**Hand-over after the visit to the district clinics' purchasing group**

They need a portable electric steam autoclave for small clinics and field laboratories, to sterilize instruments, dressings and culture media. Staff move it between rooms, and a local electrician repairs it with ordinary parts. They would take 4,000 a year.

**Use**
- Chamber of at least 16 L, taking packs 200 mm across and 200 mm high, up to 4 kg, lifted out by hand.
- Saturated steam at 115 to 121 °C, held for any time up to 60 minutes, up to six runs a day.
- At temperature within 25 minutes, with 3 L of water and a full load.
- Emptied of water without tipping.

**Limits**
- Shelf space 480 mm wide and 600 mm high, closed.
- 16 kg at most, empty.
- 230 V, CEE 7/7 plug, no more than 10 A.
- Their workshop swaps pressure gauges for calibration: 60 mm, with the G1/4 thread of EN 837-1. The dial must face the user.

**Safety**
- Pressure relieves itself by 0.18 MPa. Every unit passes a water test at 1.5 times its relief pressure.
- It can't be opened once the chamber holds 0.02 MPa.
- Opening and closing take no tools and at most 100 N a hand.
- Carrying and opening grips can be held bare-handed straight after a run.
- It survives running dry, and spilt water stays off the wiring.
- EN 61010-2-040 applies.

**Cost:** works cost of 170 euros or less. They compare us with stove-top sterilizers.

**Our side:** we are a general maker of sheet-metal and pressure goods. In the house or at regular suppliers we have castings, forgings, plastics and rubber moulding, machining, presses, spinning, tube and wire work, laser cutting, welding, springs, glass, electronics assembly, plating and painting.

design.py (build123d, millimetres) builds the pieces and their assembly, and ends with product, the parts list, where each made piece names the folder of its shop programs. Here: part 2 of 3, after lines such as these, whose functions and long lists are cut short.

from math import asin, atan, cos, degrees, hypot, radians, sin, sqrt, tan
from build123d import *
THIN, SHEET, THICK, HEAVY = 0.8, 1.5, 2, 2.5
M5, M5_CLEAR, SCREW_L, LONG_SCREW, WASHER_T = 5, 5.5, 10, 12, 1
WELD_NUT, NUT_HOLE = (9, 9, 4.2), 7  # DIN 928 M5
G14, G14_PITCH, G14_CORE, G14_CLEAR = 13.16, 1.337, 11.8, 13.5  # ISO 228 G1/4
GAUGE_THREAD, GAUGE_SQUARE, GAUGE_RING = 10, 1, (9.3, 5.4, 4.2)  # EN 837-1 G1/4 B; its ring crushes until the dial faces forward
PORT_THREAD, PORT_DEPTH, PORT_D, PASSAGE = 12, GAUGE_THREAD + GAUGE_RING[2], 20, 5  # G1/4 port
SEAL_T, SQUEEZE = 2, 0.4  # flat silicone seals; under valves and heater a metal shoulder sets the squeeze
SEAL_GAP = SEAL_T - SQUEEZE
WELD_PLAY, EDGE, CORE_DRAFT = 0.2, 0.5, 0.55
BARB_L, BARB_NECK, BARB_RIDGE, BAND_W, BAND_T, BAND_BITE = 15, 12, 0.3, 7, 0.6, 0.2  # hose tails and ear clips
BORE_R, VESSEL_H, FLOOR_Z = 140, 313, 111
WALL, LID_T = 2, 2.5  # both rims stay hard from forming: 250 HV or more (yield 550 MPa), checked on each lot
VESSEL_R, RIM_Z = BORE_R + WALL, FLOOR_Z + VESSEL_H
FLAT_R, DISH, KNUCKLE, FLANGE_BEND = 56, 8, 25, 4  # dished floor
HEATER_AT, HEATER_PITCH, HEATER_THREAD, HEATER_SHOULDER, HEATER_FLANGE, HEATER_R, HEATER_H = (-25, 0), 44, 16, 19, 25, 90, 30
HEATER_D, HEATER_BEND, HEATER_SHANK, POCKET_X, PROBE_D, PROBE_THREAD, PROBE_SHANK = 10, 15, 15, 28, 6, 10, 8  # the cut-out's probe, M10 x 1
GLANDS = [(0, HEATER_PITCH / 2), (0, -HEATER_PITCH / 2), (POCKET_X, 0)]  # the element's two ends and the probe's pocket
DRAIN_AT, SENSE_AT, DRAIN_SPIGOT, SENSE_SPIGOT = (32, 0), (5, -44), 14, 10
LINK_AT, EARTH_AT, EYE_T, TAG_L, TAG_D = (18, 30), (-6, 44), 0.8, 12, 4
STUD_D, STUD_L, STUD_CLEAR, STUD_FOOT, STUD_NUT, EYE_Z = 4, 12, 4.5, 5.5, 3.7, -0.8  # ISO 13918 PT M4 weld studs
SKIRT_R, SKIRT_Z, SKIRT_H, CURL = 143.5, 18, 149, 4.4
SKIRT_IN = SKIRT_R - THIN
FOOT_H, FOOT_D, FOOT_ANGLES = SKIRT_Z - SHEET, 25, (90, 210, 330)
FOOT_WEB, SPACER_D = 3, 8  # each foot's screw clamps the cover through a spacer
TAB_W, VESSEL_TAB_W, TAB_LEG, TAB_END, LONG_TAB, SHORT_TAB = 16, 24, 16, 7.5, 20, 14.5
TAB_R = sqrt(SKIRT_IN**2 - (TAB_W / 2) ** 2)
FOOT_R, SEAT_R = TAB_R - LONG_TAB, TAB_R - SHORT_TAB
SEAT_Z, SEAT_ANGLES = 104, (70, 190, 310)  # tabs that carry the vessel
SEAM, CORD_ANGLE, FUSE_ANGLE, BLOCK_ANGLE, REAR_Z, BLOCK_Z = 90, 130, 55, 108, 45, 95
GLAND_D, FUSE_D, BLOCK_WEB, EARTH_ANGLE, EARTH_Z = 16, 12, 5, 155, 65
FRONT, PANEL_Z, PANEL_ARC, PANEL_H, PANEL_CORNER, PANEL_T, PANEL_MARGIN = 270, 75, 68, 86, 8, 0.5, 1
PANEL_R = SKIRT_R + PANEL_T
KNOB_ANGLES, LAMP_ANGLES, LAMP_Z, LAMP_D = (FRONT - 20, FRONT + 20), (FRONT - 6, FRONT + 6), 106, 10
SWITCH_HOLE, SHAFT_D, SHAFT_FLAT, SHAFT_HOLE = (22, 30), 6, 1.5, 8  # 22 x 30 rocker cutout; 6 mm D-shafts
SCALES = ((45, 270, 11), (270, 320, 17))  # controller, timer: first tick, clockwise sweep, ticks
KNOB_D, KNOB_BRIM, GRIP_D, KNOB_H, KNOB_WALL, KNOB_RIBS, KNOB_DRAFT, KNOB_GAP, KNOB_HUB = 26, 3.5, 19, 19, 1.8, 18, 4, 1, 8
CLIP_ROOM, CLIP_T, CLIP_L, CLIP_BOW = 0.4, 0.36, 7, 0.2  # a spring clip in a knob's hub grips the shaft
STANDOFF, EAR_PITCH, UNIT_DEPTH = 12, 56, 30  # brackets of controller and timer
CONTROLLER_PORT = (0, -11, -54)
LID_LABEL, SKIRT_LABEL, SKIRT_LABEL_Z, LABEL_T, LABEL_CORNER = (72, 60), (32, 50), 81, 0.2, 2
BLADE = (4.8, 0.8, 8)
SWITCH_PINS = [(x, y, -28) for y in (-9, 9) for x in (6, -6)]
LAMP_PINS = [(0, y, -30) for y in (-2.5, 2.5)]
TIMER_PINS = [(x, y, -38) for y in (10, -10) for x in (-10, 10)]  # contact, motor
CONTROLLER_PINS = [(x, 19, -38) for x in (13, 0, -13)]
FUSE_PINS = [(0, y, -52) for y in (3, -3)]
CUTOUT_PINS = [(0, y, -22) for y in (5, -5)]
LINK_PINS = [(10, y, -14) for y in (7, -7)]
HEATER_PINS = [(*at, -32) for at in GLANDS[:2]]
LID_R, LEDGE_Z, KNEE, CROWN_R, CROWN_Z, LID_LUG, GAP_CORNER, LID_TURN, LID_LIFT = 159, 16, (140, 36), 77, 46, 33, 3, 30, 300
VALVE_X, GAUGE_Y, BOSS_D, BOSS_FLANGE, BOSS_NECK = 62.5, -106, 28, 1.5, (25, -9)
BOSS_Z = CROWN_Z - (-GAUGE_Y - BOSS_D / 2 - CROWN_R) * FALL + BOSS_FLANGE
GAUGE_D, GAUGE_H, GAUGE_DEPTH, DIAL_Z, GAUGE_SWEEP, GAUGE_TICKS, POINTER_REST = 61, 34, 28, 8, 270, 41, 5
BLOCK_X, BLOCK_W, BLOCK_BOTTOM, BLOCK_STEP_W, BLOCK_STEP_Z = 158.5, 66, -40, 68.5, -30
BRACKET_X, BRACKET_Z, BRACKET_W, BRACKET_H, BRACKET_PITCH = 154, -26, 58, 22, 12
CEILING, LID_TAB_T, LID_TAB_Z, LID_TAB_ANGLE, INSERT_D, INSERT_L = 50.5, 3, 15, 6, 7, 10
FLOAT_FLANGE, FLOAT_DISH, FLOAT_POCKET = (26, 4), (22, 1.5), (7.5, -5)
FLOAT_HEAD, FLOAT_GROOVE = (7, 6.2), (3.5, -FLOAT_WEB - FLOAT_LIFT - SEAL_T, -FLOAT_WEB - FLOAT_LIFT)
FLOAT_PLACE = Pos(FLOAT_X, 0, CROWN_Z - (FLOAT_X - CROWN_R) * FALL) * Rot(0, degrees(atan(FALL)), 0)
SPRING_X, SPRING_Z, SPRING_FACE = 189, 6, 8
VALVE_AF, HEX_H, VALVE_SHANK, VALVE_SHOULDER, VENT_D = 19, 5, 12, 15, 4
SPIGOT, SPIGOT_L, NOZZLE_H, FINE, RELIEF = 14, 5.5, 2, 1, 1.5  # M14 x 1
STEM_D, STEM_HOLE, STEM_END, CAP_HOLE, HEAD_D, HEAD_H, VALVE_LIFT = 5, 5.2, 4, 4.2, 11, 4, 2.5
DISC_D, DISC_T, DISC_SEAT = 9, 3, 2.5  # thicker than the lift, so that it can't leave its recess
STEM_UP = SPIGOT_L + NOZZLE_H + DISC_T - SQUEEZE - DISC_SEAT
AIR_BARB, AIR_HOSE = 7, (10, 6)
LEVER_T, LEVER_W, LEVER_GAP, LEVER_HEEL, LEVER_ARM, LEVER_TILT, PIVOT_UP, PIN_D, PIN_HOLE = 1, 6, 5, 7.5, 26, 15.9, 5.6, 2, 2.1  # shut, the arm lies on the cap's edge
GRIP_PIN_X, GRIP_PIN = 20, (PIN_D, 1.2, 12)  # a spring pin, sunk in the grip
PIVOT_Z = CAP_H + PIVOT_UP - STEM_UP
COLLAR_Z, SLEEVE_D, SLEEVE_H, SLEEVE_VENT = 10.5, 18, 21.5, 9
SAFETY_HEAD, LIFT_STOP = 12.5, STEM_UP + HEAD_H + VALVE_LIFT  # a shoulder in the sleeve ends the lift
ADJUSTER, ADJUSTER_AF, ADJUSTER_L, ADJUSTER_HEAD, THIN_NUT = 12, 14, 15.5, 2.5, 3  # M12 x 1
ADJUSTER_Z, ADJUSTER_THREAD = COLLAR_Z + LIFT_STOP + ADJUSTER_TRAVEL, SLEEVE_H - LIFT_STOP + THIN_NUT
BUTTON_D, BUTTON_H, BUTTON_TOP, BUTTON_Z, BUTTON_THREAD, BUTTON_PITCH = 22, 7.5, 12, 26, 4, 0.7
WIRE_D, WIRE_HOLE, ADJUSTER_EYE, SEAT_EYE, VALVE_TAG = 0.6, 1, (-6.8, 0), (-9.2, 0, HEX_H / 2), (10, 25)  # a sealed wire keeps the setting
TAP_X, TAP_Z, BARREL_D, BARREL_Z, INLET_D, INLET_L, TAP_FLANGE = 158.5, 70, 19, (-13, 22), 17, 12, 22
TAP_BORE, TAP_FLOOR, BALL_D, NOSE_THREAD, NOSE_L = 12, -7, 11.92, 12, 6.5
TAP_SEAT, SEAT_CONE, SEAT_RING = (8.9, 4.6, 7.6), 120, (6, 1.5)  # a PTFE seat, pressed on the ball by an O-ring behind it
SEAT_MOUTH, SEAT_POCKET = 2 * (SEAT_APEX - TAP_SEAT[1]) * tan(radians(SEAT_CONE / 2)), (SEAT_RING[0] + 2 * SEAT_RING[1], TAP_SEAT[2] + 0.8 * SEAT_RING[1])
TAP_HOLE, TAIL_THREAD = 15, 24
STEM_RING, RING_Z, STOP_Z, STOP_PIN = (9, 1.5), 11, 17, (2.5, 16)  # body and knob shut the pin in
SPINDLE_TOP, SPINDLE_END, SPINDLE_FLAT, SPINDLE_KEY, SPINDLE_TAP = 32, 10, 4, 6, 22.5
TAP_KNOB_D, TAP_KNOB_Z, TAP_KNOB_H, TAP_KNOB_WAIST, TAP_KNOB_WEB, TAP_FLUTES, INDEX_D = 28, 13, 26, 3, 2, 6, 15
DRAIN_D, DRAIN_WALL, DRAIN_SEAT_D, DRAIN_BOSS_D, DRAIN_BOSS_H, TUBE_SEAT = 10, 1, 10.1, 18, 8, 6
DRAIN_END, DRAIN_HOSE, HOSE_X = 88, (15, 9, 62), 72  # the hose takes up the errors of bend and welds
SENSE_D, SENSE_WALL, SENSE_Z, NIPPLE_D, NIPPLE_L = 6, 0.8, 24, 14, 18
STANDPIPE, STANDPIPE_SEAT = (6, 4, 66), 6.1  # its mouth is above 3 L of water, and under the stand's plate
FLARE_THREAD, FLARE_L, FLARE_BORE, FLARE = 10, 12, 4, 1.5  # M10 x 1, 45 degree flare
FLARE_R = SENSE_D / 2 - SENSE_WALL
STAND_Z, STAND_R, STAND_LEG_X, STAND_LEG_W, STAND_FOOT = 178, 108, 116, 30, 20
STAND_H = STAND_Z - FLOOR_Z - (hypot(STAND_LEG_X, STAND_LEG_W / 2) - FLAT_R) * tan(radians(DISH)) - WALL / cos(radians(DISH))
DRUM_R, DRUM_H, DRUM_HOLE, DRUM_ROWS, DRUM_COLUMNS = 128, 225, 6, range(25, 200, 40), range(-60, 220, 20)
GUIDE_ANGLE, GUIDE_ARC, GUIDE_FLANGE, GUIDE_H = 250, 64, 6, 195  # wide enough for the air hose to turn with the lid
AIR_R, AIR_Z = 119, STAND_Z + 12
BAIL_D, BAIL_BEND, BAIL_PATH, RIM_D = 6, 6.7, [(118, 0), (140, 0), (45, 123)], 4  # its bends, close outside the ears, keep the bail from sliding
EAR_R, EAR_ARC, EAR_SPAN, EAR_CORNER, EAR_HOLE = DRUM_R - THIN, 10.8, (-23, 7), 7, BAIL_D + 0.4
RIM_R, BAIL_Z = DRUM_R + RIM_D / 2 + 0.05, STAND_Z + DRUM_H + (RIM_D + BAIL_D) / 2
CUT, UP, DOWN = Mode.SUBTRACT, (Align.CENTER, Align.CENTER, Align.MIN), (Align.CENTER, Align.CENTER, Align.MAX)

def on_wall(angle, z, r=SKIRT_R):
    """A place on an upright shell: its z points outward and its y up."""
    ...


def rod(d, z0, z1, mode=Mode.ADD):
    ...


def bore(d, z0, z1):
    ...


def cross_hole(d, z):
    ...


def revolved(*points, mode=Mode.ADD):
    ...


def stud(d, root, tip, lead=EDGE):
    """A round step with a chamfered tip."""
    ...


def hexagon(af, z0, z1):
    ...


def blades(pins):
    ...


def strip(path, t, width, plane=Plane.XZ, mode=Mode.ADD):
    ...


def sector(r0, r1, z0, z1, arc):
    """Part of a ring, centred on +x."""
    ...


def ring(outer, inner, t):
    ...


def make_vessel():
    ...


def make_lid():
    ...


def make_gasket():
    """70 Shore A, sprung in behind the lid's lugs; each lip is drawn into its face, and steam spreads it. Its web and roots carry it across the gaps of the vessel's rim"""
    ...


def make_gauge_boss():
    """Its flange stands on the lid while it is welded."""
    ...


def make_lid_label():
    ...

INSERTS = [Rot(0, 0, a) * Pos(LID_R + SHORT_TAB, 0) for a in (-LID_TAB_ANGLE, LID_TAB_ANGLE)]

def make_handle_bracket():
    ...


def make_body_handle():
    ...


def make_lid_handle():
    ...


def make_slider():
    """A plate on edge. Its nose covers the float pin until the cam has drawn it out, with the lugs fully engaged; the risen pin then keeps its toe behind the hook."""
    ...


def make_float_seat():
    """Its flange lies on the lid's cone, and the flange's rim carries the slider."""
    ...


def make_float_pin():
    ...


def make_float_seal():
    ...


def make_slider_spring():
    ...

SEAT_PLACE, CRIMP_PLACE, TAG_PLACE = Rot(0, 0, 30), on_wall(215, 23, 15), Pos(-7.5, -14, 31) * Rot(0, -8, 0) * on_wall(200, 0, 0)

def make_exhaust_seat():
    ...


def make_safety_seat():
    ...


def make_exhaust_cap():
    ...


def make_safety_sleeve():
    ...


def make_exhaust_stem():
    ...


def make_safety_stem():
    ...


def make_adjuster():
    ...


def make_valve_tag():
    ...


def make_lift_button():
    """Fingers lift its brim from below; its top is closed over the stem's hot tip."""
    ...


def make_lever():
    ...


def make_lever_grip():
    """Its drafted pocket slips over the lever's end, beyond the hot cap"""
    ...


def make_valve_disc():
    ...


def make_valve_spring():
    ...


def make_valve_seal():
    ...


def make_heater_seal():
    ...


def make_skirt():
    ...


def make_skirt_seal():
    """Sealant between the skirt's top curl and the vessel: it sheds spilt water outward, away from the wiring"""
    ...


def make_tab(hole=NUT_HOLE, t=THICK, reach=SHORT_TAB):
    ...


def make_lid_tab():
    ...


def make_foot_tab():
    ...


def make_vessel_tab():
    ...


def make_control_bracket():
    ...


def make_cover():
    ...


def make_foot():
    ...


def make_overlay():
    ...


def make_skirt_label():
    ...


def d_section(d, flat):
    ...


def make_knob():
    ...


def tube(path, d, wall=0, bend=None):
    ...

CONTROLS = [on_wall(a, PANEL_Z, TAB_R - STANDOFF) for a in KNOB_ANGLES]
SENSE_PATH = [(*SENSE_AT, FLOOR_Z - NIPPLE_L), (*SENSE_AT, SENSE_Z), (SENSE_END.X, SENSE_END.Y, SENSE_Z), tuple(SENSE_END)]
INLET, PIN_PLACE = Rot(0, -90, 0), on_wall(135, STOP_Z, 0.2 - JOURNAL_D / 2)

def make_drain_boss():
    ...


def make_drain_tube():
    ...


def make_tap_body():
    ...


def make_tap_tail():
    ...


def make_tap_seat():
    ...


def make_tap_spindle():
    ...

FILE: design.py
def make_tap_knob():
    r, seat = TAP_KNOB_D / 2, SPINDLE_TOP - TAP_KNOB_Z
    with BuildPart() as flute:
        revolved((0, 0), (30.3, 0), (30, TAP_KNOB_WAIST), (30.8, TAP_KNOB_H), (0, TAP_KNOB_H))
    with BuildPart() as p:
        revolved((0, 0), (r - 1.5, 0), (r, TAP_KNOB_WAIST), (r - 0.8, TAP_KNOB_H), (0, TAP_KNOB_H))
        fillet(p.edges().sort_by(Axis.Z)[-1], 4)
        with PolarLocations(r + 29, TAP_FLUTES):
            add(flute.part, mode=CUT)
        revolved((0, 0), (10.6, 0), (10, seat), (8, seat), (7.8, seat - SPINDLE_KEY), (0, seat - SPINDLE_KEY), mode=CUT)
        extrude(Pos(0, 0, seat) * d_section(SPINDLE_END + 0.1, SPINDLE_FLAT + 0.05), -SPINDLE_KEY, taper=-2.3, mode=CUT)
        bore(M5_CLEAR, 0, TAP_KNOB_H)
        revolved((0, seat + TAP_KNOB_WEB), (INDEX_D / 2 - 0.1, seat + TAP_KNOB_WEB), (INDEX_D / 2, TAP_KNOB_H - 2.5), (INDEX_D / 2, TAP_KNOB_H), (0, TAP_KNOB_H), mode=CUT)
        fillet(p.edges().filter_by_position(Axis.Z, seat - 0.01, seat + TAP_KNOB_WEB + 0.01).sort_by(SortBy.LENGTH)[-3:], EDGE)
    return p.part


def make_index_cap():
    r = INDEX_D / 2
    with BuildPart() as p:
        revolved((0, 0), (r - 1.2, 0), (r - 1.1, -3), (r - 0.2, -3), (r + 0.3, -2), (r + 0.3, -1.2), (r + 0.1, -0.8), (r + 0.1, 0), (r + 0.6, 0), (r + 0.4, 0.9), (0, 1.3))
    return p.part


def flare_nipple():
    """The male half of a flare joint, its tip down on z = 0."""
    with BuildPart() as p:
        revolved((0, 0), (FLARE_R, 0), (FLARE_THREAD / 2, FLARE_THREAD / 2 - FLARE_R), (FLARE_THREAD / 2, FLARE_L), (0, FLARE_L))
    return p.part


def make_sensing_nipple():
    with BuildPart() as p:
        add(flare_nipple())
        stud(NIPPLE_D, NIPPLE_L, FLARE_L)
        rod(SENSE_SPIGOT, NIPPLE_L, NIPPLE_L + WALL)
        bore(FLARE_BORE, 0, NIPPLE_L + WALL)
        bore(STANDPIPE_SEAT, NIPPLE_L + WALL - TUBE_SEAT, NIPPLE_L + WALL)
    return p.part


def make_standpipe():
    return ring(*STANDPIPE)


def make_sensing_tube():
    with BuildPart() as flare:
        heel, lip = SENSE_WALL * tan(radians(22.5)), SENSE_WALL * sin(radians(45))
        revolved((FLARE_R, -heel), (SENSE_D / 2, -heel), (FLARE_R + FLARE + lip, FLARE - lip), (FLARE_R + FLARE, FLARE), (FLARE_R, 0))
    with BuildPart() as p:  # the loop holds water, which keeps steam out of the controller
        add(tube(SENSE_PATH, SENSE_D, SENSE_WALL))
        with Locations(SENSE_PATH[0], SENSE_PATH[-1]):
            add(flare.part)
    return p.part


# Stand and drum


def sieve(r, d):
    """A disc with three rings of holes."""
    with BuildSketch() as plate:
        Circle(r)
        for k in (1, 2, 3):
            with PolarLocations(30 * k, 6 * k):
                Circle(d / 2, mode=CUT)
    return plate.sketch


def make_stand():
    with BuildPart() as p:
        extrude(sieve(STAND_R, 14), -SHEET)
        toe = (STAND_LEG_X - STAND_FOOT, -STAND_H - STAND_FOOT * tan(radians(DISH)))
        leg = strip([toe, (STAND_LEG_X, -STAND_H), (STAND_LEG_X, 0), (STAND_R - 5, 0)], SHEET, STAND_LEG_W, mode=Mode.PRIVATE)
        with PolarLocations(0, 3):
            add(leg)
    return p.part


def make_drum_shell():
    with BuildPart() as p:
        add(ring(2 * DRUM_R, 2 * (DRUM_R - THIN), DRUM_H), rotation=(0, 0, SEAM))
        with Locations(*[on_wall(angle, z, DRUM_R) for z in DRUM_ROWS for angle in DRUM_COLUMNS]):
            bore(DRUM_HOLE, -2, 2)
    return p.part


def make_drum_rim():
    return make_o_ring(2 * RIM_R - RIM_D, RIM_D)


def make_drum_bottom():
    with BuildPart() as p:
        extrude(sieve(DRUM_R - THIN - 0.05, DRUM_HOLE), THIN)
    return p.part

def make_drum_ear():
    with BuildPart() as p:
        add(sector(EAR_R - SHEET, EAR_R, *EAR_SPAN, EAR_ARC))
        fillet(p.edges().group_by(SortBy.LENGTH)[0], EAR_CORNER)
        with Locations(Plane.YZ):
            bore(EAR_HOLE, 0, DRUM_R)
    return p.part


def make_hose_guide():
    """A wall across one side of the drum, open above and below, which keeps the load off the air hose"""
    corners = (-GUIDE_ARC / 2 - GUIDE_FLANGE, -GUIDE_ARC / 2, GUIDE_ARC / 2, GUIDE_ARC / 2 + GUIDE_FLANGE)
    with BuildPart() as p:
        strip([(EAR_R * cos(radians(a)), EAR_R * sin(radians(a))) for a in corners], THIN, GUIDE_H, Plane.XY)
    return p.part


AIR_TOP, AIR_END = RIM_Z + CROWN_Z + SEAL_GAP - VALVE_SHANK, on_wall(GUIDE_ANGLE - LID_TURN / 2, AIR_Z, AIR_R).position
AIR_PATH = [(-VALVE_X, 0, AIR_TOP), (-VALVE_X, 0, RIM_Z - 2), (AIR_END.X, AIR_END.Y, RIM_Z - 2), tuple(AIR_END)]
BAIL = [*[(x, y, 0) for x, y in BAIL_PATH], *[(-x, y, 0) for x, y in BAIL_PATH[::-1]]]


def make_bail():
    return tube(BAIL, BAIL_D, bend=BAIL_BEND)


# Bought parts


def make_screw(d=M5, length=SCREW_L, head=9.5, high=3.7):
    with BuildPart() as p:
        rod(head, 0, high)
        fillet(p.edges().sort_by(Axis.Z)[-1], high / 2)
        stud(d, 0, -length)
        with Locations(Pos(0, 0, high), Pos(0, 0, high) * Rot(0, 0, 90)):
            Box(d, d / 5, high, mode=CUT)
    return p.part


def make_nut(d, af, high):
    with BuildPart() as p:
        hexagon(af, 0, high)
        bore(d, 0, high)
    return p.part


def make_weld_nut():
    with BuildPart() as p:
        Box(*WELD_NUT, align=UP)
        bore(M5, 0, WELD_NUT[2])
    return p.part

def make_stud_nut():
    with BuildPart() as p:
        rod(8, 0, EDGE)
        hexagon(7, EDGE, STUD_NUT)
        bore(STUD_D, 0, STUD_NUT)
    return p.part


def make_insert():
    with BuildPart() as p:
        rod(INSERT_D, 0, INSERT_L + 1)
        bore(M5, 0, INSERT_L)
    return p.part


def make_pin(d, length):
    with BuildPart() as p:
        stud(d, 0, length, 0.2)
    return p.part


def make_weld_stud():
    with BuildPart() as p:
        rod(STUD_FOOT, 0, -EYE_Z)
        stud(STUD_D, 0, STUD_L)
    return p.part


def make_rivet():
    grip = LEVER_GAP + 2 * LEVER_T
    with BuildPart() as p:
        rod(PIN_D, -grip, 0)
        stud(3.5, 0, 1.2, 0.8)
        stud(3.5, -grip, -grip - 1.2, 0.8)
    return p.part


def make_o_ring(inner, cord):
    with BuildPart() as p:
        Torus((inner + cord) / 2, cord / 2)
    return p.part


def make_air_hose():
    """It takes the air from the bottom of the drum to the exhaust valve"""
    return tube(AIR_PATH, AIR_HOSE[0], (AIR_HOSE[0] - AIR_HOSE[1]) / 2)


def make_hose_clip(hose):
    with BuildPart() as p:
        rod(hose + 2 * (BAND_T - BAND_BITE), -BAND_W / 2, BAND_W / 2)
        with Locations((0, -hose / 2 - 1)):
            Box(5, 4, BAND_W)
        bore(hose - 2 * BAND_BITE, -BAND_W / 2, BAND_W / 2)
    return p.part


def make_sealing_wire():
    places = [*[Pos(*ADJUSTER_EYE, ADJUSTER_Z + ADJUSTER_L + z) for z in (1, -4)], *[TAG_PLACE * Pos(0, 1 - WIRE_D / 2, z) for z in (-2, 2.5)],
              *[CRIMP_PLACE * Pos(0, y) for y in (4.5, -4.5)], *[SEAT_PLACE * Pos(SEAT_EYE) * Pos(0, y) for y in (6, -4.5)]]
    return tube([place.position for place in places], WIRE_D)


def make_wire_crimp():
    with BuildPart() as p:
        rod(6, -1.25, 1.25)
        fillet(p.edges().filter_by(GeomType.CIRCLE), 0.6)
        cross_hole(WIRE_D, 0)
    return p.part


def make_flare_nut():
    cone = -SENSE_D / 2 - SENSE_WALL * tan(radians(22.5))
    with BuildPart() as p:
        hexagon(14, -5, 9)
        revolved((0, cone), (FLARE_THREAD / 2, cone + FLARE_THREAD / 2), (FLARE_THREAD / 2, 9), (0, 9), mode=CUT)
        bore(SENSE_D + 0.2, -5, 9)
    return p.part


def make_gauge():
    front = GAUGE_DEPTH / 2
    with BuildPart() as p:
        rod(GAUGE_D - 2, -front, 0)
        rod(GAUGE_D, 0, front)
        fillet([p.edges().sort_by(Axis.Z)[k] for k in (0, -1)], 2)
        bore(GAUGE_D - 7, DIAL_Z - 1, front)
    return p.part


def make_gauge_stem():
    with BuildPart() as p:
        with Locations((0, 0, GAUGE_SQUARE)):
            Box(14, 14, 8, align=UP)
        with Locations(Pos(0, 0, GAUGE_H) * Rot(90, 0, 0)):
            add(make_gauge(), mode=CUT)
        rod(G14, -GAUGE_THREAD, GAUGE_SQUARE)
        rod(5, -GAUGE_THREAD - 2, 0)
        bore(3, -GAUGE_THREAD - 2, 0)
    return p.part


def make_gauge_dial():
    with BuildPart() as p:
        rod(GAUGE_D - 7, -1, 0)
        for count, length, width in ((GAUGE_TICKS, 3, 0.6), (9, 5.5, 1)):
            with PolarLocations(25 - length / 2, count, 90 - GAUGE_SWEEP / 2, GAUGE_SWEEP, endpoint=True):
                Box(length, width, 1.2, mode=CUT)
        bore(2.1, -1, 0)
    return p.part


def make_gauge_window():
    with BuildPart() as p:
        rod(GAUGE_D - 7, 0, 1.5)
    return p.part


def make_gauge_pointer():
    with BuildPart() as p:
        with BuildSketch(Plane.XY.offset(1.5)):
            Polygon((24, 0.2), (0, 1.2), (-4, 1.2), (-10, 3), (-10, -3), (-4, -1.2), (0, -1.2), (24, -0.2), align=None)
            Circle(2.8)
        extrude(amount=0.5)
        rod(2, -1, 2.5)
    return p.part


def make_heater():
    """The element doubles back to the middle, where it is brazed to the pocket of the cut-out's probe"""
    y, centre, turn = HEATER_PITCH / 2, -HEATER_AT[0], POCKET_X + HEATER_D - EDGE + HEATER_BEND
    with BuildPart() as p:
        with BuildLine(Plane.XY.offset(HEATER_H)) as half:
            arc = RadiusArc((centre - sqrt(HEATER_R**2 - y**2), y), (centre + sqrt(HEATER_R**2 - HEATER_BEND**2), HEATER_BEND), HEATER_R)
            Line((-20, y), arc @ 0)
            Line(arc @ 1, (turn, HEATER_BEND))
            fillet([half.vertices().sort_by(Axis.X)[k] for k in (0, -1)], HEATER_BEND)
        with BuildLine() as path:
            add(half.line)
            FilletPolyline((0, y, 5), (0, y, HEATER_H), (-20, y, HEATER_H), radius=HEATER_BEND)
            mirror(about=Plane.XZ)
            CenterArc((turn, 0, HEATER_H), HEATER_BEND, 90, 180)
        with BuildSketch(Pos(0, y, 5)):
            Circle(HEATER_D / 2)
        sweep(path=path.wire())
        with Locations(*GLANDS):
            rod(HEATER_FLANGE, WALL + SEAL_GAP, 7)
            rod(HEATER_SHOULDER, WALL, 5)
            rod(HEATER_THREAD, -HEATER_SHANK, 5)
        with Locations(*GLANDS[:2]):
            rod(HEATER_D, -22, -HEATER_SHANK)
            rod(4, HEATER_PINS[0][2], -22)
        with Locations(GLANDS[2]):
            rod(HEATER_D, 5, HEATER_H + HEATER_D / 2)
            bore(PROBE_D + 0.2, -HEATER_SHANK, HEATER_H + 3)
            bore(PROBE_THREAD, -HEATER_SHANK, PROBE_SHANK + 2 - HEATER_SHANK)
    return p.part


def make_cutout():
    with BuildPart() as p:
        stud(PROBE_D, 0, HEATER_SHANK + HEATER_H + 2)
        stud(PROBE_THREAD, 0, PROBE_SHANK)
        rod(14, CUTOUT_PINS[0][2] + BLADE[2], -6)
        hexagon(17, -6, 0)
        blades(CUTOUT_PINS)
    return p.part


def make_thermal_fuse():
    with BuildPart() as p:
        with Locations((2, 0, EYE_Z)):
            Box(13, 9, EYE_T, align=DOWN)
        with Locations((10, 0)):
            Box(6, 20, 6, align=DOWN)
        bore(STUD_CLEAR, -STUD_L, 0)
        blades(LINK_PINS)
    return p.part


TAG_MOUTH = Pos(TAG_L, 0, EYE_Z - TAG_D / 2) * Rot(0, 90, 0)


def make_earth_tag():
    with BuildPart() as p:
        with BuildSketch(Plane.XY.offset(EYE_Z)):
            Circle(STUD_D)
            Rectangle(TAG_L / 2 + 1, TAG_D - 1, align=(Align.MIN, Align.CENTER))
            Circle(STUD_CLEAR / 2, mode=CUT)
        extrude(amount=-EYE_T)
        with Locations(TAG_MOUTH):
            rod(TAG_D - 0.2, -TAG_L / 2, 0)
    return p.part


def control_front(pins):
    """The eared front plate, shaft bearing and terminals of the controller or timer."""
    Box(TAB_W, EAR_PITCH + 12, SHEET, align=DOWN)
    with GridLocations(0, EAR_PITCH, 1, 2):
        bore(M5_CLEAR, -SHEET, 0)
    bore(SHAFT_D + 0.1, -10, 0)
    blades(pins)


def make_controller():
    with BuildPart() as p:
        Box(40, 44, UNIT_DEPTH, align=DOWN)
        rod(30, -UNIT_DEPTH - 11, -UNIT_DEPTH)
        with Locations((0, CONTROLLER_PORT[1] + FLARE_L, CONTROLLER_PORT[2] - 7)):
            Box(14, 14, 22, align=(Align.CENTER, Align.MIN, Align.MIN))
        with Locations(Pos(CONTROLLER_PORT) * Rot(-90, 0, 0)):
            add(flare_nipple())
            bore(FLARE_BORE, 0, FLARE_L)
        control_front(CONTROLLER_PINS)
    return p.part


def make_timer():
    with BuildPart() as p:
        rod(44, -UNIT_DEPTH, 0)
        control_front(TIMER_PINS)
    return p.part


def make_control_shaft():
    with BuildPart() as p:
        rod(SHAFT_D, -10, STANDOFF)
        extrude(d_section(SHAFT_D, SHAFT_FLAT), STANDOFF + PANEL_R - TAB_R + KNOB_GAP + KNOB_H - KNOB_WALL)
    return p.part


def make_knob_clip():
    with BuildPart() as p:
        extrude(d_section(SHAFT_D + 2 * CLIP_T, SHAFT_FLAT + CLIP_T), -CLIP_L)
        extrude(d_section(SHAFT_D, SHAFT_FLAT - CLIP_BOW), -CLIP_L, mode=CUT)
        with Locations((-SHAFT_D / 2, 0)):
            Box(2, 0.6, CLIP_L, align=DOWN, mode=CUT)
    return p.part


def make_switch():
    with BuildPart() as p:
        Box(25.5, 32, 2.5, align=UP)
        chamfer(p.edges().group_by(Axis.Z)[-1], 0.8)
        Box(SWITCH_HOLE[0] - 0.3, SWITCH_HOLE[1] - 0.3, 20, align=DOWN)
        with BuildSketch(Plane.XY.offset(-PANEL_T - THIN - 0.1)):  # snap catches
            Rectangle(8, SWITCH_HOLE[1] + 0.8)
        extrude(amount=-4, taper=12)
        with Locations((0, 0, -6)):
            Box(17.5, 23, 10, align=UP, mode=CUT)
        with Locations(INLET):
            bore(2.1, -10, 10)
        blades(SWITCH_PINS)
    return p.part


def make_rocker():
    with BuildPart() as p:
        with BuildSketch(Plane.YZ):
            Polygon((-10, -4), (10.5, 0), (9, 6.5), (0, 3.8), (-10.5, 3), align=None)
        extrude(amount=8.5, both=True)
        with Locations(INLET):
            rod(2, -9.9, 9.9)
    return p.part


def make_lamp():
    r, back = LAMP_D / 2, -PANEL_T - THIN - 0.15
    with BuildPart() as p:
        revolved((0, -22), (r - 0.1, -22), (r - 0.1, -5), (r + 0.3, back), (r - 0.1, back), (r - 0.1, 0), (6, 0), (6, 1.5), (4.5, 1.5), (4.5, 5), (0, 5))
        fillet(p.edges().sort_by(Axis.Z)[-1], 3)
        blades(LAMP_PINS)
    return p.part


def make_fuse_holder():
    with BuildPart() as p:
        stud(16, 0, 8, 1)
        rod(FUSE_D, -10, 0)
        rod(FUSE_D - 1.5, FUSE_PINS[0][2] + BLADE[2], -10)
        blades(FUSE_PINS)
    return p.part


def make_gland():
    with BuildPart() as p:
        rod(GLAND_D, -8, 0)
        hexagon(19, 0, 3.5)
        rod(15.2, 3.5, 5.5)
        stud(21.2, 5.5, 25, 3)
        bore(8, -8, 25)
    return p.part


def make_terminal_block():
    with BuildPart() as p:
        Box(18, 32, 16, align=DOWN)
        bore(M5_CLEAR, -16, 0)
        bore(10.5, -16, -BLOCK_WEB)
    return p.part


def make_plug():
    with BuildPart() as p:
        revolved((0, 0), (6, 0), (8, 18), (18, 30), (18, 48), (0, 48))
        with GridLocations(19, 0, 2, 1):  # CEE 7/7
            rod(4.8, 48, 67)
    return p.part


if __name__ == "__main__":
    floor, rim, flip, left = Pos(0, 0, FLOOR_Z), Pos(0, 0, RIM_Z), Rot(180, 0, 0), Pos(0, 0, RIM_Z) * Rot(0, 0, 180)
    sides = (left, rim)
    feet = [Rot(0, 0, a) * Pos(FOOT_R, 0, FOOT_H) for a in FOOT_ANGLES]
    seats = [Rot(0, 0, a) * Pos(SEAT_R, 0, SEAT_Z) for a in SEAT_ANGLES]
    lid_tabs = [side * at * Pos(0, 0, LID_TAB_Z) for side in sides for at in INSERTS]
    heater, link = floor * Pos(HEATER_AT), floor * Pos(LINK_AT)
    glands = [heater * Pos(at) for at in GLANDS]
    cutout = glands[2] * Pos(0, 0, -HEATER_SHANK)
    earths = [floor * Pos(EARTH_AT), on_wall(EARTH_ANGLE, EARTH_Z, SKIRT_IN), Rot(0, 0, EARTH_ANGLE) * Pos(FOOT_R, 0, SKIRT_Z + EYE_Z) * flip]  # vessel, skirt, cover
    bonds = [earths[1] * Pos(0, 0, -STUD_NUT - k * EYE_T) for k in (1, 2)]  # on the skirt's stud, over the nut of the cord's own earth
    tags = [at * Rot(0, 0, turn) for at, turn in zip((*earths, *bonds), (EARTH_ANGLE, 225, 180, 90, 270))]
    switch, lamps = on_wall(FRONT, PANEL_Z, PANEL_R), [on_wall(a, LAMP_Z, PANEL_R) for a in LAMP_ANGLES]
    knobs = [on_wall(angle, PANEL_Z, PANEL_R + KNOB_GAP) * Rot(0, 0, first) for angle, (first, *_) in zip(KNOB_ANGLES, SCALES)]
    cord, fuse = on_wall(CORD_ANGLE, REAR_Z), on_wall(FUSE_ANGLE, REAR_Z)
    block, plug = Rot(0, 0, BLOCK_ANGLE) * Pos(SEAT_R, 0, BLOCK_Z), Pos(-20, 240, 18) * Rot(0, 90, 0)
    tap = Pos(TAP_X, 0, TAP_Z)
    exhaust, safety = (rim * Pos(x, 0, CROWN_Z + SEAL_GAP) for x in (-VALVE_X, VALVE_X))
    stems = [exhaust * Pos(0, 0, HEX_H + STEM_UP), safety * Pos(0, 0, COLLAR_Z + STEM_UP)]
    exhaust_cap, sleeve = exhaust * Pos(0, 0, HEX_H) * Rot(0, 0, -15), safety * Pos(0, 0, COLLAR_Z) * Rot(0, 0, 25)
    pivot, boss = stems[0] * Pos(0, 0, PIVOT_Z), rim * Pos(0, GAUGE_Y, BOSS_Z)
    gauge, float_seat = boss * Pos(0, 0, GAUGE_H) * Rot(90, 0, 0), left * FLOAT_PLACE
    float_pin = float_seat * Pos(0, 0, FLOAT_POCKET[1])
    slider_spring = left * on_wall(0, SPRING_Z, SPRING_X)
    screw, long_screw, knob, lamp, shaft = make_screw(), make_screw(length=LONG_SCREW), make_knob(), make_lamp(), make_control_shaft()
    lid_handle, body_handle, back_nut, weld_stud = make_lid_handle(), make_body_handle(), make_nut(G14, VALVE_AF, 5), make_weld_stud()
    handle_seat = BLOCK_X + (BRACKET_Z - BLOCK_BOTTOM + 2.5) * tan(radians(1))
    ears, bracket_holes = GridLocations(0, EAR_PITCH, 1, 2).locations, GridLocations(BRACKET_PITCH, 0, 2, 1).locations
    weld_nuts = [
        *[(f"Foot tab-{k}", at * Pos(0, 0, SHEET + THICK)) for k, at in enumerate(feet, 1)], ("Tab-4", block * Pos(0, 0, THICK)),
        *[(f"Control bracket-{k}", at * ear * Pos(0, 0, THICK)) for k, at in enumerate(CONTROLS, 1) for ear in ears],
        *[(f"Vessel tab-{k}", at * Pos(0, 0, HEAVY)) for k, at in enumerate(seats, 1)],
        *[(f"Handle bracket-{k}", at * on_wall(0, BRACKET_Z, BRACKET_X - HEAVY) * hole * flip) for k, at in enumerate(sides, 1) for hole in bracket_holes],
    ]

    def behind(af):
        """From the skirt's face to a nut that bears on its inside."""
        return Pos(0, 0, sqrt(SKIRT_IN**2 - (af / 2) ** 2) - SKIRT_R) * flip * Rot(0, 0, 90)

    assembly = Compound(children=[
        Pos(0, 0, SKIRT_Z) * make_skirt(),  # Skirt-1
        *[at * Pos(SHORT_TAB, 0) * Rot(0, 0, 180) * make_tab() for at in (*seats, block * Pos(0, 0, THICK))],  # Tab
        *[at * Pos(LONG_TAB, 0, SHEET) * Rot(0, 180, 0) * make_foot_tab() for at in feet],  # Foot tab
        *[at * make_weld_nut() for _, at in weld_nuts],  # Weld nut
        *[at * make_control_bracket() for at in CONTROLS],  # Control bracket
        Pos(0, 0, PANEL_Z) * make_overlay(),  # Overlay-1
        Pos(0, 0, SKIRT_LABEL_Z) * Rot(0, 0, 180) * make_skirt_label(),  # Skirt label-1

        CONTROLS[0] * make_controller(),  # Controller-1
        CONTROLS[0] * Rot(0, 0, SCALES[0][0]) * shaft,  # Controller shaft-1
        CONTROLS[1] * make_timer(),  # Timer-1
        CONTROLS[1] * Rot(0, 0, SCALES[1][0]) * shaft,  # Timer shaft-1
        *[at * ear * Pos(0, 0, -SHEET) * flip * screw for at in CONTROLS for ear in ears],  # Control screw
        *[at * knob for at in knobs],  # Knob
        *[at * Pos(0, 0, KNOB_H - KNOB_WALL) * make_knob_clip() for at in knobs],  # Knob clip
        switch * make_switch(),  # Switch-1
        switch * make_rocker(),  # Rocker-1
        lamps[0] * lamp,  # Green lamp-1
        lamps[1] * lamp,  # Red lamp-1
        cord * make_gland(),  # Cord gland-1
        cord * behind(20) * make_nut(GLAND_D, 20, 4),  # Gland nut-1
        fuse * make_fuse_holder(),  # Fuse holder-1
        fuse * behind(ADJUSTER_AF) * make_nut(FUSE_D, ADJUSTER_AF, THIN_NUT),  # Thin nut-1
        block * make_terminal_block(),  # Terminal block-1
        block * Pos(0, 0, -BLOCK_WEB) * flip * long_screw,  # Block screw-1
        plug * make_plug(),  # Plug-1
        Pos(0, 0, FOOT_H) * make_cover(),  # Cover-1
        earths[2] * Pos(0, 0, EYE_Z + SHEET) * make_screw(STUD_D, 8, 8, 3.1),  # Earth screw-1
        *[at * make_foot() for at in feet],  # Foot
        *[at * flip * ring(SPACER_D, 5.3, FOOT_WEB) for at in feet],  # Foot spacer
        *[at * Pos(0, 0, -FOOT_WEB - WASHER_T) * ring(10, 5.3, WASHER_T) for at in feet],  # Foot washer
        *[at * Pos(0, 0, -FOOT_WEB - WASHER_T) * flip * long_screw for at in feet],  # Foot screw
        floor * make_vessel(),  # Vessel-1
        *[at * Pos(-SEAT_R, 0) * make_vessel_tab() for at in seats],  # Vessel tab
        *[at * Pos(0, 0, -THICK) * flip * screw for at in seats],  # Vessel screw
        Pos(0, 0, SKIRT_Z + SKIRT_H) * make_skirt_seal(),  # Skirt seal-1
        heater * make_heater(),  # Heater-1
        *[at * Pos(0, 0, WALL - SQUEEZE / 2) * make_heater_seal() for at in glands],  # Heater seal

        *[at * flip * make_nut(HEATER_THREAD, 24, 8) for at in glands],  # Heater nut
        link * flip * weld_stud,  # Weld stud-1
        *[at * flip * weld_stud for at in earths[:2]],  # Earth stud
        cutout * make_cutout(),  # Cutout-1
        link * make_thermal_fuse(),  # Thermal fuse-1
        *[at * make_earth_tag() for at in tags],  # Earth tag
        *[at * Pos(0, 0, EYE_Z - EYE_T) * flip * make_stud_nut() for at in (link, *earths, bonds[1])],  # Stud nut
        Pos(SENSE_PATH[0]) * make_sensing_nipple(),  # Sensing nipple-1
        floor * Pos(*SENSE_AT, WALL - TUBE_SEAT) * make_standpipe(),  # Standpipe-1
        Pos() * make_sensing_tube(),  # Sensing tube-1
        *[Pos(SENSE_PATH[k]) * make_flare_nut() for k in (0, -1)],  # Flare nut
        floor * Pos(DRAIN_AT) * make_drain_boss(),  # Drain boss-1
        Pos() * make_drain_tube(),  # Drain tube-1
        on_wall(0, TAP_Z, HOSE_X) * ring(*DRAIN_HOSE),  # Drain hose-1
        *[on_wall(0, TAP_Z, HOSE_X + z) * make_hose_clip(DRAIN_HOSE[0]) for z in (BAND_W, DRAIN_HOSE[2] - BAND_W)],  # Drain clip
        *[at * Pos(0, 0, -SEAL_GAP - LID_T) * flip * back_nut for at in (exhaust, safety)],  # Back nut
        on_wall(0, TAP_Z) * behind(VALVE_AF) * back_nut,  # Back nut-3
        tap * make_tap_body(),  # Tap body-1
        tap * INLET * make_tap_tail(),  # Tap tail-1
        tap * INLET * make_tap_seat(),  # Tap seat-1
        tap * INLET * Pos(0, 0, (TAP_SEAT[2] + SEAT_POCKET[1]) / 2) * make_o_ring(*SEAT_RING),  # Seat ring-1
        tap * make_tap_spindle(),  # Tap spindle-1
        tap * Pos(0, 0, RING_Z) * make_o_ring(*STEM_RING),  # Spindle ring-1
        tap * PIN_PLACE * make_pin(*STOP_PIN),  # Stop pin-1
        tap * Pos(0, 0, TAP_KNOB_Z) * make_tap_knob(),  # Tap knob-1
        tap * Pos(0, 0, SPINDLE_TOP + TAP_KNOB_WEB) * screw,  # Tap screw-1
        tap * Pos(0, 0, TAP_KNOB_Z + TAP_KNOB_H) * make_index_cap(),  # Index cap-1
        *[at * Pos(0, 0, BRACKET_Z) * make_handle_bracket() for at in sides],  # Handle bracket
        *[at * body_handle for at in sides],  # Body handle
        *[at * on_wall(0, BRACKET_Z, handle_seat) * hole * long_screw for at in sides for hole in bracket_holes],  # Handle screw
        Pos(0, 0, STAND_Z) * make_stand(),  # Stand-1
        Pos(0, 0, STAND_Z) * make_drum_shell(),  # Drum shell-1
        Pos(0, 0, STAND_Z + DRUM_H) * make_drum_rim(),  # Drum rim-1
        Pos(0, 0, STAND_Z) * make_drum_bottom(),  # Drum bottom-1
        *[Pos(0, 0, BAIL_Z) * Rot(0, 0, a) * make_drum_ear() for a in (180, 0)],  # Drum ear
        Pos(0, 0, STAND_Z + DRUM_H / 2) * Rot(0, 0, GUIDE_ANGLE) * make_hose_guide(),  # Hose guide-1
        Pos(0, 0, BAIL_Z) * make_bail(),  # Bail-1
        rim * make_lid(),  # Lid-1
        rim * make_gasket(),  # Gasket-1
        rim * Pos(0, -25, CROWN_Z) * make_lid_label(),  # Lid label-1
        *[at * Pos(-SHORT_TAB, 0) * make_lid_tab() for at in lid_tabs],  # Lid tab
        *[at * lid_handle for at in sides],  # Lid handle
        *[at * make_insert() for at in lid_tabs],  # Insert
        *[at * Pos(0, 0, -LID_TAB_T) * flip * screw for at in lid_tabs],  # Lid screw
        left * make_slider(),  # Slider-1
        slider_spring * make_slider_spring(),  # Slider spring-1
        float_seat * make_float_seat(),  # Float seat-1
        float_pin * make_float_pin(),  # Float pin-1
        float_pin * Pos(0, 0, FLOAT_GROOVE[1]) * make_float_seal(),  # Float seal-1
        boss * make_gauge_boss(),  # Gauge boss-1
        boss * Pos(0, 0, -PORT_DEPTH) * ring(*GAUGE_RING),  # Gauge ring-1
        boss * make_gauge_stem(),  # Gauge stem-1
        gauge * make_gauge(),  # Gauge-1
        gauge * Pos(0, 0, DIAL_Z) * make_gauge_dial(),  # Gauge dial-1
        gauge * Pos(0, 0, DIAL_Z + 3.5) * make_gauge_window(),  # Gauge window-1
        gauge * Pos(0, 0, DIAL_Z) * Rot(0, 0, 90 + GAUGE_SWEEP / 2 - POINTER_REST) * make_gauge_pointer(),  # Gauge pointer-1
        *[at * Pos(0, 0, -SEAL_GAP - SQUEEZE / 2) * make_valve_seal() for at in (exhaust, safety)],  # Valve seal
        *[at * Pos(0, 0, DISC_SEAT - DISC_T) * make_valve_disc() for at in stems],  # Valve disc
        *[at * Pos(0, 0, HEAD_H) * make_valve_spring() for at in stems],  # Valve spring
        exhaust * make_exhaust_seat(),  # Exhaust seat-1
        Pos() * make_air_hose(),  # Air hose-1
        Pos(-VALVE_X, 0, AIR_TOP - BAND_W) * make_hose_clip(AIR_HOSE[0]),  # Air hose clip-1
        exhaust_cap * make_exhaust_cap(),  # Exhaust cap-1
        stems[0] * make_exhaust_stem(),  # Exhaust stem-1
        pivot * Rot(0, LEVER_TILT, 0) * make_lever(),  # Lever-1
        pivot * Rot(0, LEVER_TILT, 0) * make_lever_grip(),  # Lever grip-1
        pivot * Rot(0, LEVER_TILT, 0) * Pos(GRIP_PIN_X, 0, 0) * Rot(90, 0, 0) * Pos(0, 0, -GRIP_PIN[2] / 2) * ring(*GRIP_PIN),  # Grip pin-1
        pivot * Rot(90, 0, 0) * Pos(0, 0, LEVER_GAP / 2 + LEVER_T) * make_rivet(),  # Lever rivet-1
        safety * SEAT_PLACE * make_safety_seat(),  # Safety seat-1
        sleeve * make_safety_sleeve(),  # Safety sleeve-1
        stems[1] * make_safety_stem(),  # Safety stem-1
        safety * Pos(0, 0, ADJUSTER_Z) * make_adjuster(),  # Adjuster-1
        safety * Pos(0, 0, COLLAR_Z + SLEEVE_H) * Rot(0, 0, 30) * make_nut(ADJUSTER, ADJUSTER_AF, THIN_NUT),  # Thin nut-2
        stems[1] * Pos(0, 0, BUTTON_Z) * make_lift_button(),  # Lift button-1
        safety * make_sealing_wire(),  # Sealing wire-1
        safety * TAG_PLACE * make_valve_tag(),  # Valve tag-1
        safety * CRIMP_PLACE * make_wire_crimp(),  # Wire crimp-1
    ])

    def at(place, *point):
        return list((place * Pos(*point)).position)

    def out(place, sign=1):
        return list(place.z_axis.direction * sign)

    def copies(name, *numbers):
        return [f"{name}-{k}" for k in numbers]

    def made(material, finish, *names, **words):
        return {name: {"folder": name.lower().replace(" ", "_"), "material": material, "finish": finish, **words} for name in names}

    def bought(what, *names, **words):
        return {name: {"bought": what, **words} for name in names}

    def thread(male, d, pitch, z0, z1, x=0, y=0):
        return {"male": male, "d": d, "pitch": pitch, "from": [x, y, z0], "to": [x, y, z1]}

    def put(names, way=(0, 0, 1), travel=40, **words):
        return {"put": [names] if isinstance(names, str) else names, "from": list(way), "travel": travel, **words}

    def group(name, first, *steps):
        return {"group": name, "steps": [{"put": [first]}, *steps]}

    def with_nuts(name, way):
        nuts = [put(f"Weld nut-{k}", out(place)) for k, (host, place) in enumerate(weld_nuts, 1) if host == name]
        return group(name.lower(), name, *nuts), put(f"@{name.lower()}", way)

    def joint(name, kind, on, place, span, **words):
        return {"name": name, "type": kind, "on": on, "moves": name, "at": at(place), "axis": out(place), "range": span, **words}

    def tips(place, pins):
        return [place * Pos(pin) * flip for pin in pins]

    def lead(colour, start, end, *via, d=2.5):
        return {"d": d, "finish": f"{colour} rubber", "through": [["frame", at(start), out(start)], *[["frame", *v] for v in via], ["frame", at(end), out(end, -1)]]}

    BELOW, STEEL, BRASS = (0, 0, -1), "stainless steel 304", "brass C360"
    inside = Pos(0, 0, -30) * flip
    fuse_t, switch_t, timer_t, control_t = tips(fuse, FUSE_PINS), tips(switch, SWITCH_PINS), tips(CONTROLS[1], TIMER_PINS), tips(CONTROLS[0], CONTROLLER_PINS)
    cutout_t, link_t, heater_t = tips(cutout, CUTOUT_PINS), tips(link, LINK_PINS), tips(heater, HEATER_PINS)
    green_t, red_t = (tips(place, LAMP_PINS) for place in lamps)
    earth_t = [place * TAG_MOUTH for place in tags]
    block_in, block_out = (tips(block, [(x, y, -16) for y in (-11, 11)]) for x in (5, -5))
    gauge_unit = ["Gauge stem-1", "Gauge-1", "Gauge dial-1", "Gauge window-1"]
    pieces = {
        **made(STEEL, "polished stainless steel", "Vessel", "Lid", "Skirt", "Gauge boss", "Lever"),
        **made(STEEL, "stainless steel", "Tab", "Foot tab", "Vessel tab", "Lid tab", "Valve tag", "Control bracket", "Handle bracket", "Slider", "Slider spring", "Float seat", "Exhaust stem", "Safety stem",
               "Valve spring", "Drain boss", "Drain tube", "Sensing nipple", "Standpipe", "Stand", "Drum shell", "Drum rim", "Drum bottom", "Drum ear", "Hose guide", "Bail", "Tap spindle"),  # the springs' wire is drawn spring-hard
        **made(BRASS, "chrome", "Exhaust seat", "Exhaust cap", "Safety seat", "Safety sleeve", "Adjuster", "Tap tail"),
        **made("brass CW617N", "chrome", "Tap body"),
        **made("aluminium 6061-T6", "anodised aluminium", "Float pin"),  # light, so that the first steam lifts it
        **made("PTFE", "white plastic", "Tap seat"),
        **made("copper", "copper", "Sensing tube", set=True),
        **made("galvanised steel DX51D", "zinc steel", "Cover"),
        **made("bakelite", "black plastic", "Lid handle", "Body handle", "Tap knob", "Lift button", "Lever grip"),
        **made("silicone", "#d4d4d0 rubber", "Gasket", "Float seal", "Valve disc", "Valve seal", "Heater seal"),
        **made("rubber EPDM", "black rubber", "Foot"),
        **made("ABS", "#8e9598 plastic", "Knob"),
        **made("TPE", "#b8484a plastic", "Index cap"),
        **made("PET", "#6f777f plastic", "Overlay"),
        **made("PET", "#eec890 plastic", "Skirt label"),
        **made("aluminium 5052-H32", "#eec890 paint", "Lid label"),

        **bought("ISO7045 M5x10", "Control screw", "Vessel screw", "Tap screw", "Lid screw", material=STEEL, finish="stainless steel"),
        **bought("ISO7045 M5x12", "Block screw", "Foot screw", "Handle screw", material=STEEL, finish="stainless steel"),
        **bought("ISO7045 M4x8", "Earth screw", material=STEEL, finish="stainless steel"),
        **bought("ISO7089 M5", "Foot washer", material=STEEL, finish="stainless steel"),
        **bought("spacer 8 x 5.3 x 3", "Foot spacer", material=STEEL, finish="stainless steel"),
        **bought("square weld nut DIN 928 M5", "Weld nut", material=STEEL, finish="stainless steel", threads=[thread(False, M5, 0.8, 0, WELD_NUT[2])]),
        **bought("nut M4 with captive toothed lock washer", "Stud nut", material=STEEL, finish="stainless steel", threads=[thread(False, STUD_D, 0.7, EDGE, STUD_NUT)]),
        **bought("ISO4035 M16x1.5", "Heater nut", material=STEEL, finish="stainless steel"),
        **bought("ISO2338 2.5x16", "Stop pin", material=STEEL, finish="stainless steel"),
        **bought("RIVET 2x7", "Lever rivet", material=STEEL, finish="stainless steel"),
        **bought("slotted spring pin 2 x 12", "Grip pin", material=STEEL, finish="stainless steel"),
        **bought("ORING 6x1.5", "Seat ring", material="rubber EPDM"),
        **bought("ORING 9x1.5", "Spindle ring", material="rubber EPDM"),
        **bought("profile sealing ring EN 837-1 G1/4", "Gauge ring", material="copper", finish="copper"),
        **bought("braided silicone hose 9 x 15, 8 bar, 180 C", "Drain hose", material="silicone", finish="#d4d4d0 rubber"),
        **bought("silicone hose 6 x 10", "Air hose", material="silicone", finish="#d4d4d0 rubber"),
        **bought("ear clip for a 15 mm hose", "Drain clip", material=STEEL, finish="stainless steel"),
        **bought("ear clip for a 10 mm hose", "Air hose clip", material=STEEL, finish="stainless steel"),
        **bought("neutral-cure silicone sealant, 200 C", "Skirt seal", material="silicone", finish="black rubber"),
        **bought("back nut G1/4", "Back nut", material=STEEL, finish="stainless steel", threads=[thread(False, G14, G14_PITCH, 0, 5)]),
        **bought("panel nut M12x1", "Thin nut", material="brass", finish="chrome", threads=[thread(False, ADJUSTER, FINE, 0, THIN_NUT)]),
        **bought("gland lock nut M16x1.5", "Gland nut", material="brass", finish="nickel", threads=[thread(False, GLAND_D, 1.5, 0, 4)]),
        **bought("flare nut M10x1 for 6 mm tube", "Flare nut", material="brass", finish="brass", threads=[thread(False, FLARE_THREAD, FINE, 2, 9)]),
        **bought("weld stud ISO 13918 PT M4x12", "Weld stud", "Earth stud", material=STEEL, finish="stainless steel", threads=[thread(True, STUD_D, 0.7, -EYE_Z, STUD_L)]),
        **bought("knurled mould-in insert M5, closed end", "Insert", material="brass", finish="brass", threads=[thread(False, M5, 0.8, 0, INSERT_L)]),
        **bought("crimp seal 6 mm for sealing wire", "Wire crimp", material="aluminium", finish="aluminium"),
        **bought("sealing wire 0.6 mm", "Sealing wire", material=STEEL, finish="stainless steel", flexible=True),
        **bought("barbed knob spring clip for a 6 mm D-shaft", "Knob clip", material="spring steel", finish="blackened steel", flexible=True),
        **bought("GLAND M16", "Cord gland"),
        **bought("immersion heater 230 V 2000 W, with a sensor pocket brazed to the element", "Heater", material=STEEL, finish="stainless steel", grams=450),
        **bought("boil-dry thermal cut-out 160 C 250 V 16 A, self-holding, with a screw-in probe", "Cutout", material="brass", finish="nickel", grams=30),
        **bought("thermal fuse 185 C 250 V 15 A, in a clip", "Thermal fuse", material="ceramic", finish="white ceramic", grams=4),
        **bought("crimped ring terminal M4", "Earth tag", material="brass", finish="tin"),
        **bought("adjustable pressure switch 0.05 to 0.14 MPa, changeover 250 V 16 A", "Controller", "Controller shaft", material="brass", finish="zinc steel"),
        **bought("timer switch 80 min 250 V 16 A, with a 230 V synchronous motor", "Timer", "Timer shaft", material="steel", finish="zinc steel"),
        **bought("two-pole rocker switch 22 x 30, 250 V 16 A", "Switch", "Rocker", material="PA6 V0", finish="black plastic"),
        **bought("green neon lamp 230 V with resistor, 10 mm", "Green lamp", material="PC V0", finish="#0b6a48 plastic"),
        **bought("red neon lamp 230 V with resistor, 10 mm", "Red lamp", material="PC V0", finish="#9a2410 plastic"),
        **bought("panel fuse holder with 6.3 x 32 fuse 250 V 12.5 A", "Fuse holder", material="bakelite", finish="black plastic", threads=[thread(True, FUSE_D, FINE, 0, -10)]),
        **bought("ceramic terminal block, two poles, 250 V 16 A", "Terminal block", material="ceramic", finish="white ceramic", grams=20),
        **bought("mains plug CEE 7/7 250 V 16 A, on a three-core heat-resisting cord", "Plug", material="PVC", finish="black plastic"),

        **bought("Bourdon pressure gauge 60 mm, 0 to 0.4 MPa, G1/4", "Gauge", "Gauge stem", "Gauge dial", "Gauge window", "Gauge pointer", material=STEEL, finish="chrome"),
    }
    details = {
        "Gauge": {"grams": 90}, "Timer": {"grams": 90}, "Rocker": {"finish": "#0f9a62 plastic"},
        "Gauge dial": {"finish": "#e4e6f0 paint"}, "Gauge window": {"finish": "clear", "material": "glass"}, "Gauge pointer": {"finish": "black paint"},
        "Gauge stem": {"finish": "brass", "material": "brass", "threads": [thread(True, G14, G14_PITCH, 0, -GAUGE_THREAD)]},
        "Controller": {"grams": 160, "threads": [{"male": True, "d": FLARE_THREAD, "pitch": FINE, "from": at(Pos(CONTROLLER_PORT), 0, 3, 0), "to": at(Pos(CONTROLLER_PORT), 0, 12, 0)}]},
        "Heater": {"threads": [*[thread(True, HEATER_THREAD, 1.5, 2, -HEATER_SHANK, *xy) for xy in GLANDS], thread(False, PROBE_THREAD, FINE, -HEATER_SHANK, PROBE_SHANK + 2 - HEATER_SHANK, *GLANDS[2])]},
        "Cutout": {"threads": [thread(True, PROBE_THREAD, FINE, 0, PROBE_SHANK)]},
        "Exhaust seat": {"threads": [thread(True, SPIGOT, FINE, HEX_H, HEX_H + SPIGOT_L)]},
        "Safety seat": {"threads": [thread(True, SPIGOT, FINE, COLLAR_Z, COLLAR_Z + SPIGOT_L)]},
        "Exhaust cap": {"threads": [thread(False, SPIGOT, FINE, 0, SPIGOT_L + RELIEF)]},
        "Safety sleeve": {"threads": [thread(False, SPIGOT, FINE, 0, SPIGOT_L + RELIEF), thread(False, ADJUSTER, FINE, LIFT_STOP, SLEEVE_H)]},
        "Adjuster": {"threads": [thread(True, ADJUSTER, FINE, 0, ADJUSTER_THREAD)]},
        "Safety stem": {"threads": [thread(True, BUTTON_THREAD, BUTTON_PITCH, BUTTON_Z, BUTTON_Z + BUTTON_H)]},
        "Lift button": {"threads": [thread(False, BUTTON_THREAD, BUTTON_PITCH, 0, BUTTON_H)]},
        "Tap tail": {"threads": [thread(True, NOSE_THREAD, FINE, INLET_L - NOSE_L, INLET_L), thread(True, G14, G14_PITCH, TAP_X - SKIRT_R, TAIL_THREAD)]},
        "Tap body": {"threads": [{"male": False, "d": NOSE_THREAD, "pitch": FINE, "from": [-INLET_L, 0, 0], "to": [NOSE_L + RELIEF - INLET_L, 0, 0]}]},
    }

    product = {
        "name": "Portable electric steam autoclave",
        "yearly": 4000,
        "pieces": {name: {**piece, **details.get(name, {})} for name, piece in pieces.items()},
        "bodies": {
            "frame": ["Skirt-1", "Vessel-1"],
            "lid": ["Lid-1", "Gasket-1", "Lid label-1", "Float seat-1", "Gauge boss-1", "Gauge ring-1", *gauge_unit, "Slider spring-1", "Exhaust seat-1", "Exhaust cap-1", "Air hose-1", "Air hose clip-1", "Safety seat-1",
                    "Safety sleeve-1", "Adjuster-1", "Thin nut-2", "Sealing wire-1", "Valve tag-1", "Wire crimp-1", *copies("Lid tab", 1, 2, 3, 4), *copies("Insert", 1, 2, 3, 4), *copies("Lid screw", 1, 2, 3, 4),
                    *[c for name in ("Lid handle", "Valve seal", "Valve spring", "Back nut") for c in copies(name, 1, 2)]],
            "slider": ["Slider-1"], "float": ["Float pin-1", "Float seal-1"], "pointer": ["Gauge pointer-1"],
            "exhaust": ["Exhaust stem-1", "Valve disc-1"], "lever": ["Lever-1", "Lever grip-1", "Grip pin-1", "Lever rivet-1"], "safety": ["Safety stem-1", "Valve disc-2", "Lift button-1"],
            "tap": ["Tap spindle-1", "Spindle ring-1", "Stop pin-1", "Tap knob-1", "Tap screw-1", "Index cap-1"],
            "pressure": ["Controller shaft-1", "Knob-1", "Knob clip-1"], "timer": ["Timer shaft-1", "Knob-2", "Knob clip-2"], "rocker": ["Rocker-1"], "bail": ["Bail-1"],
        },
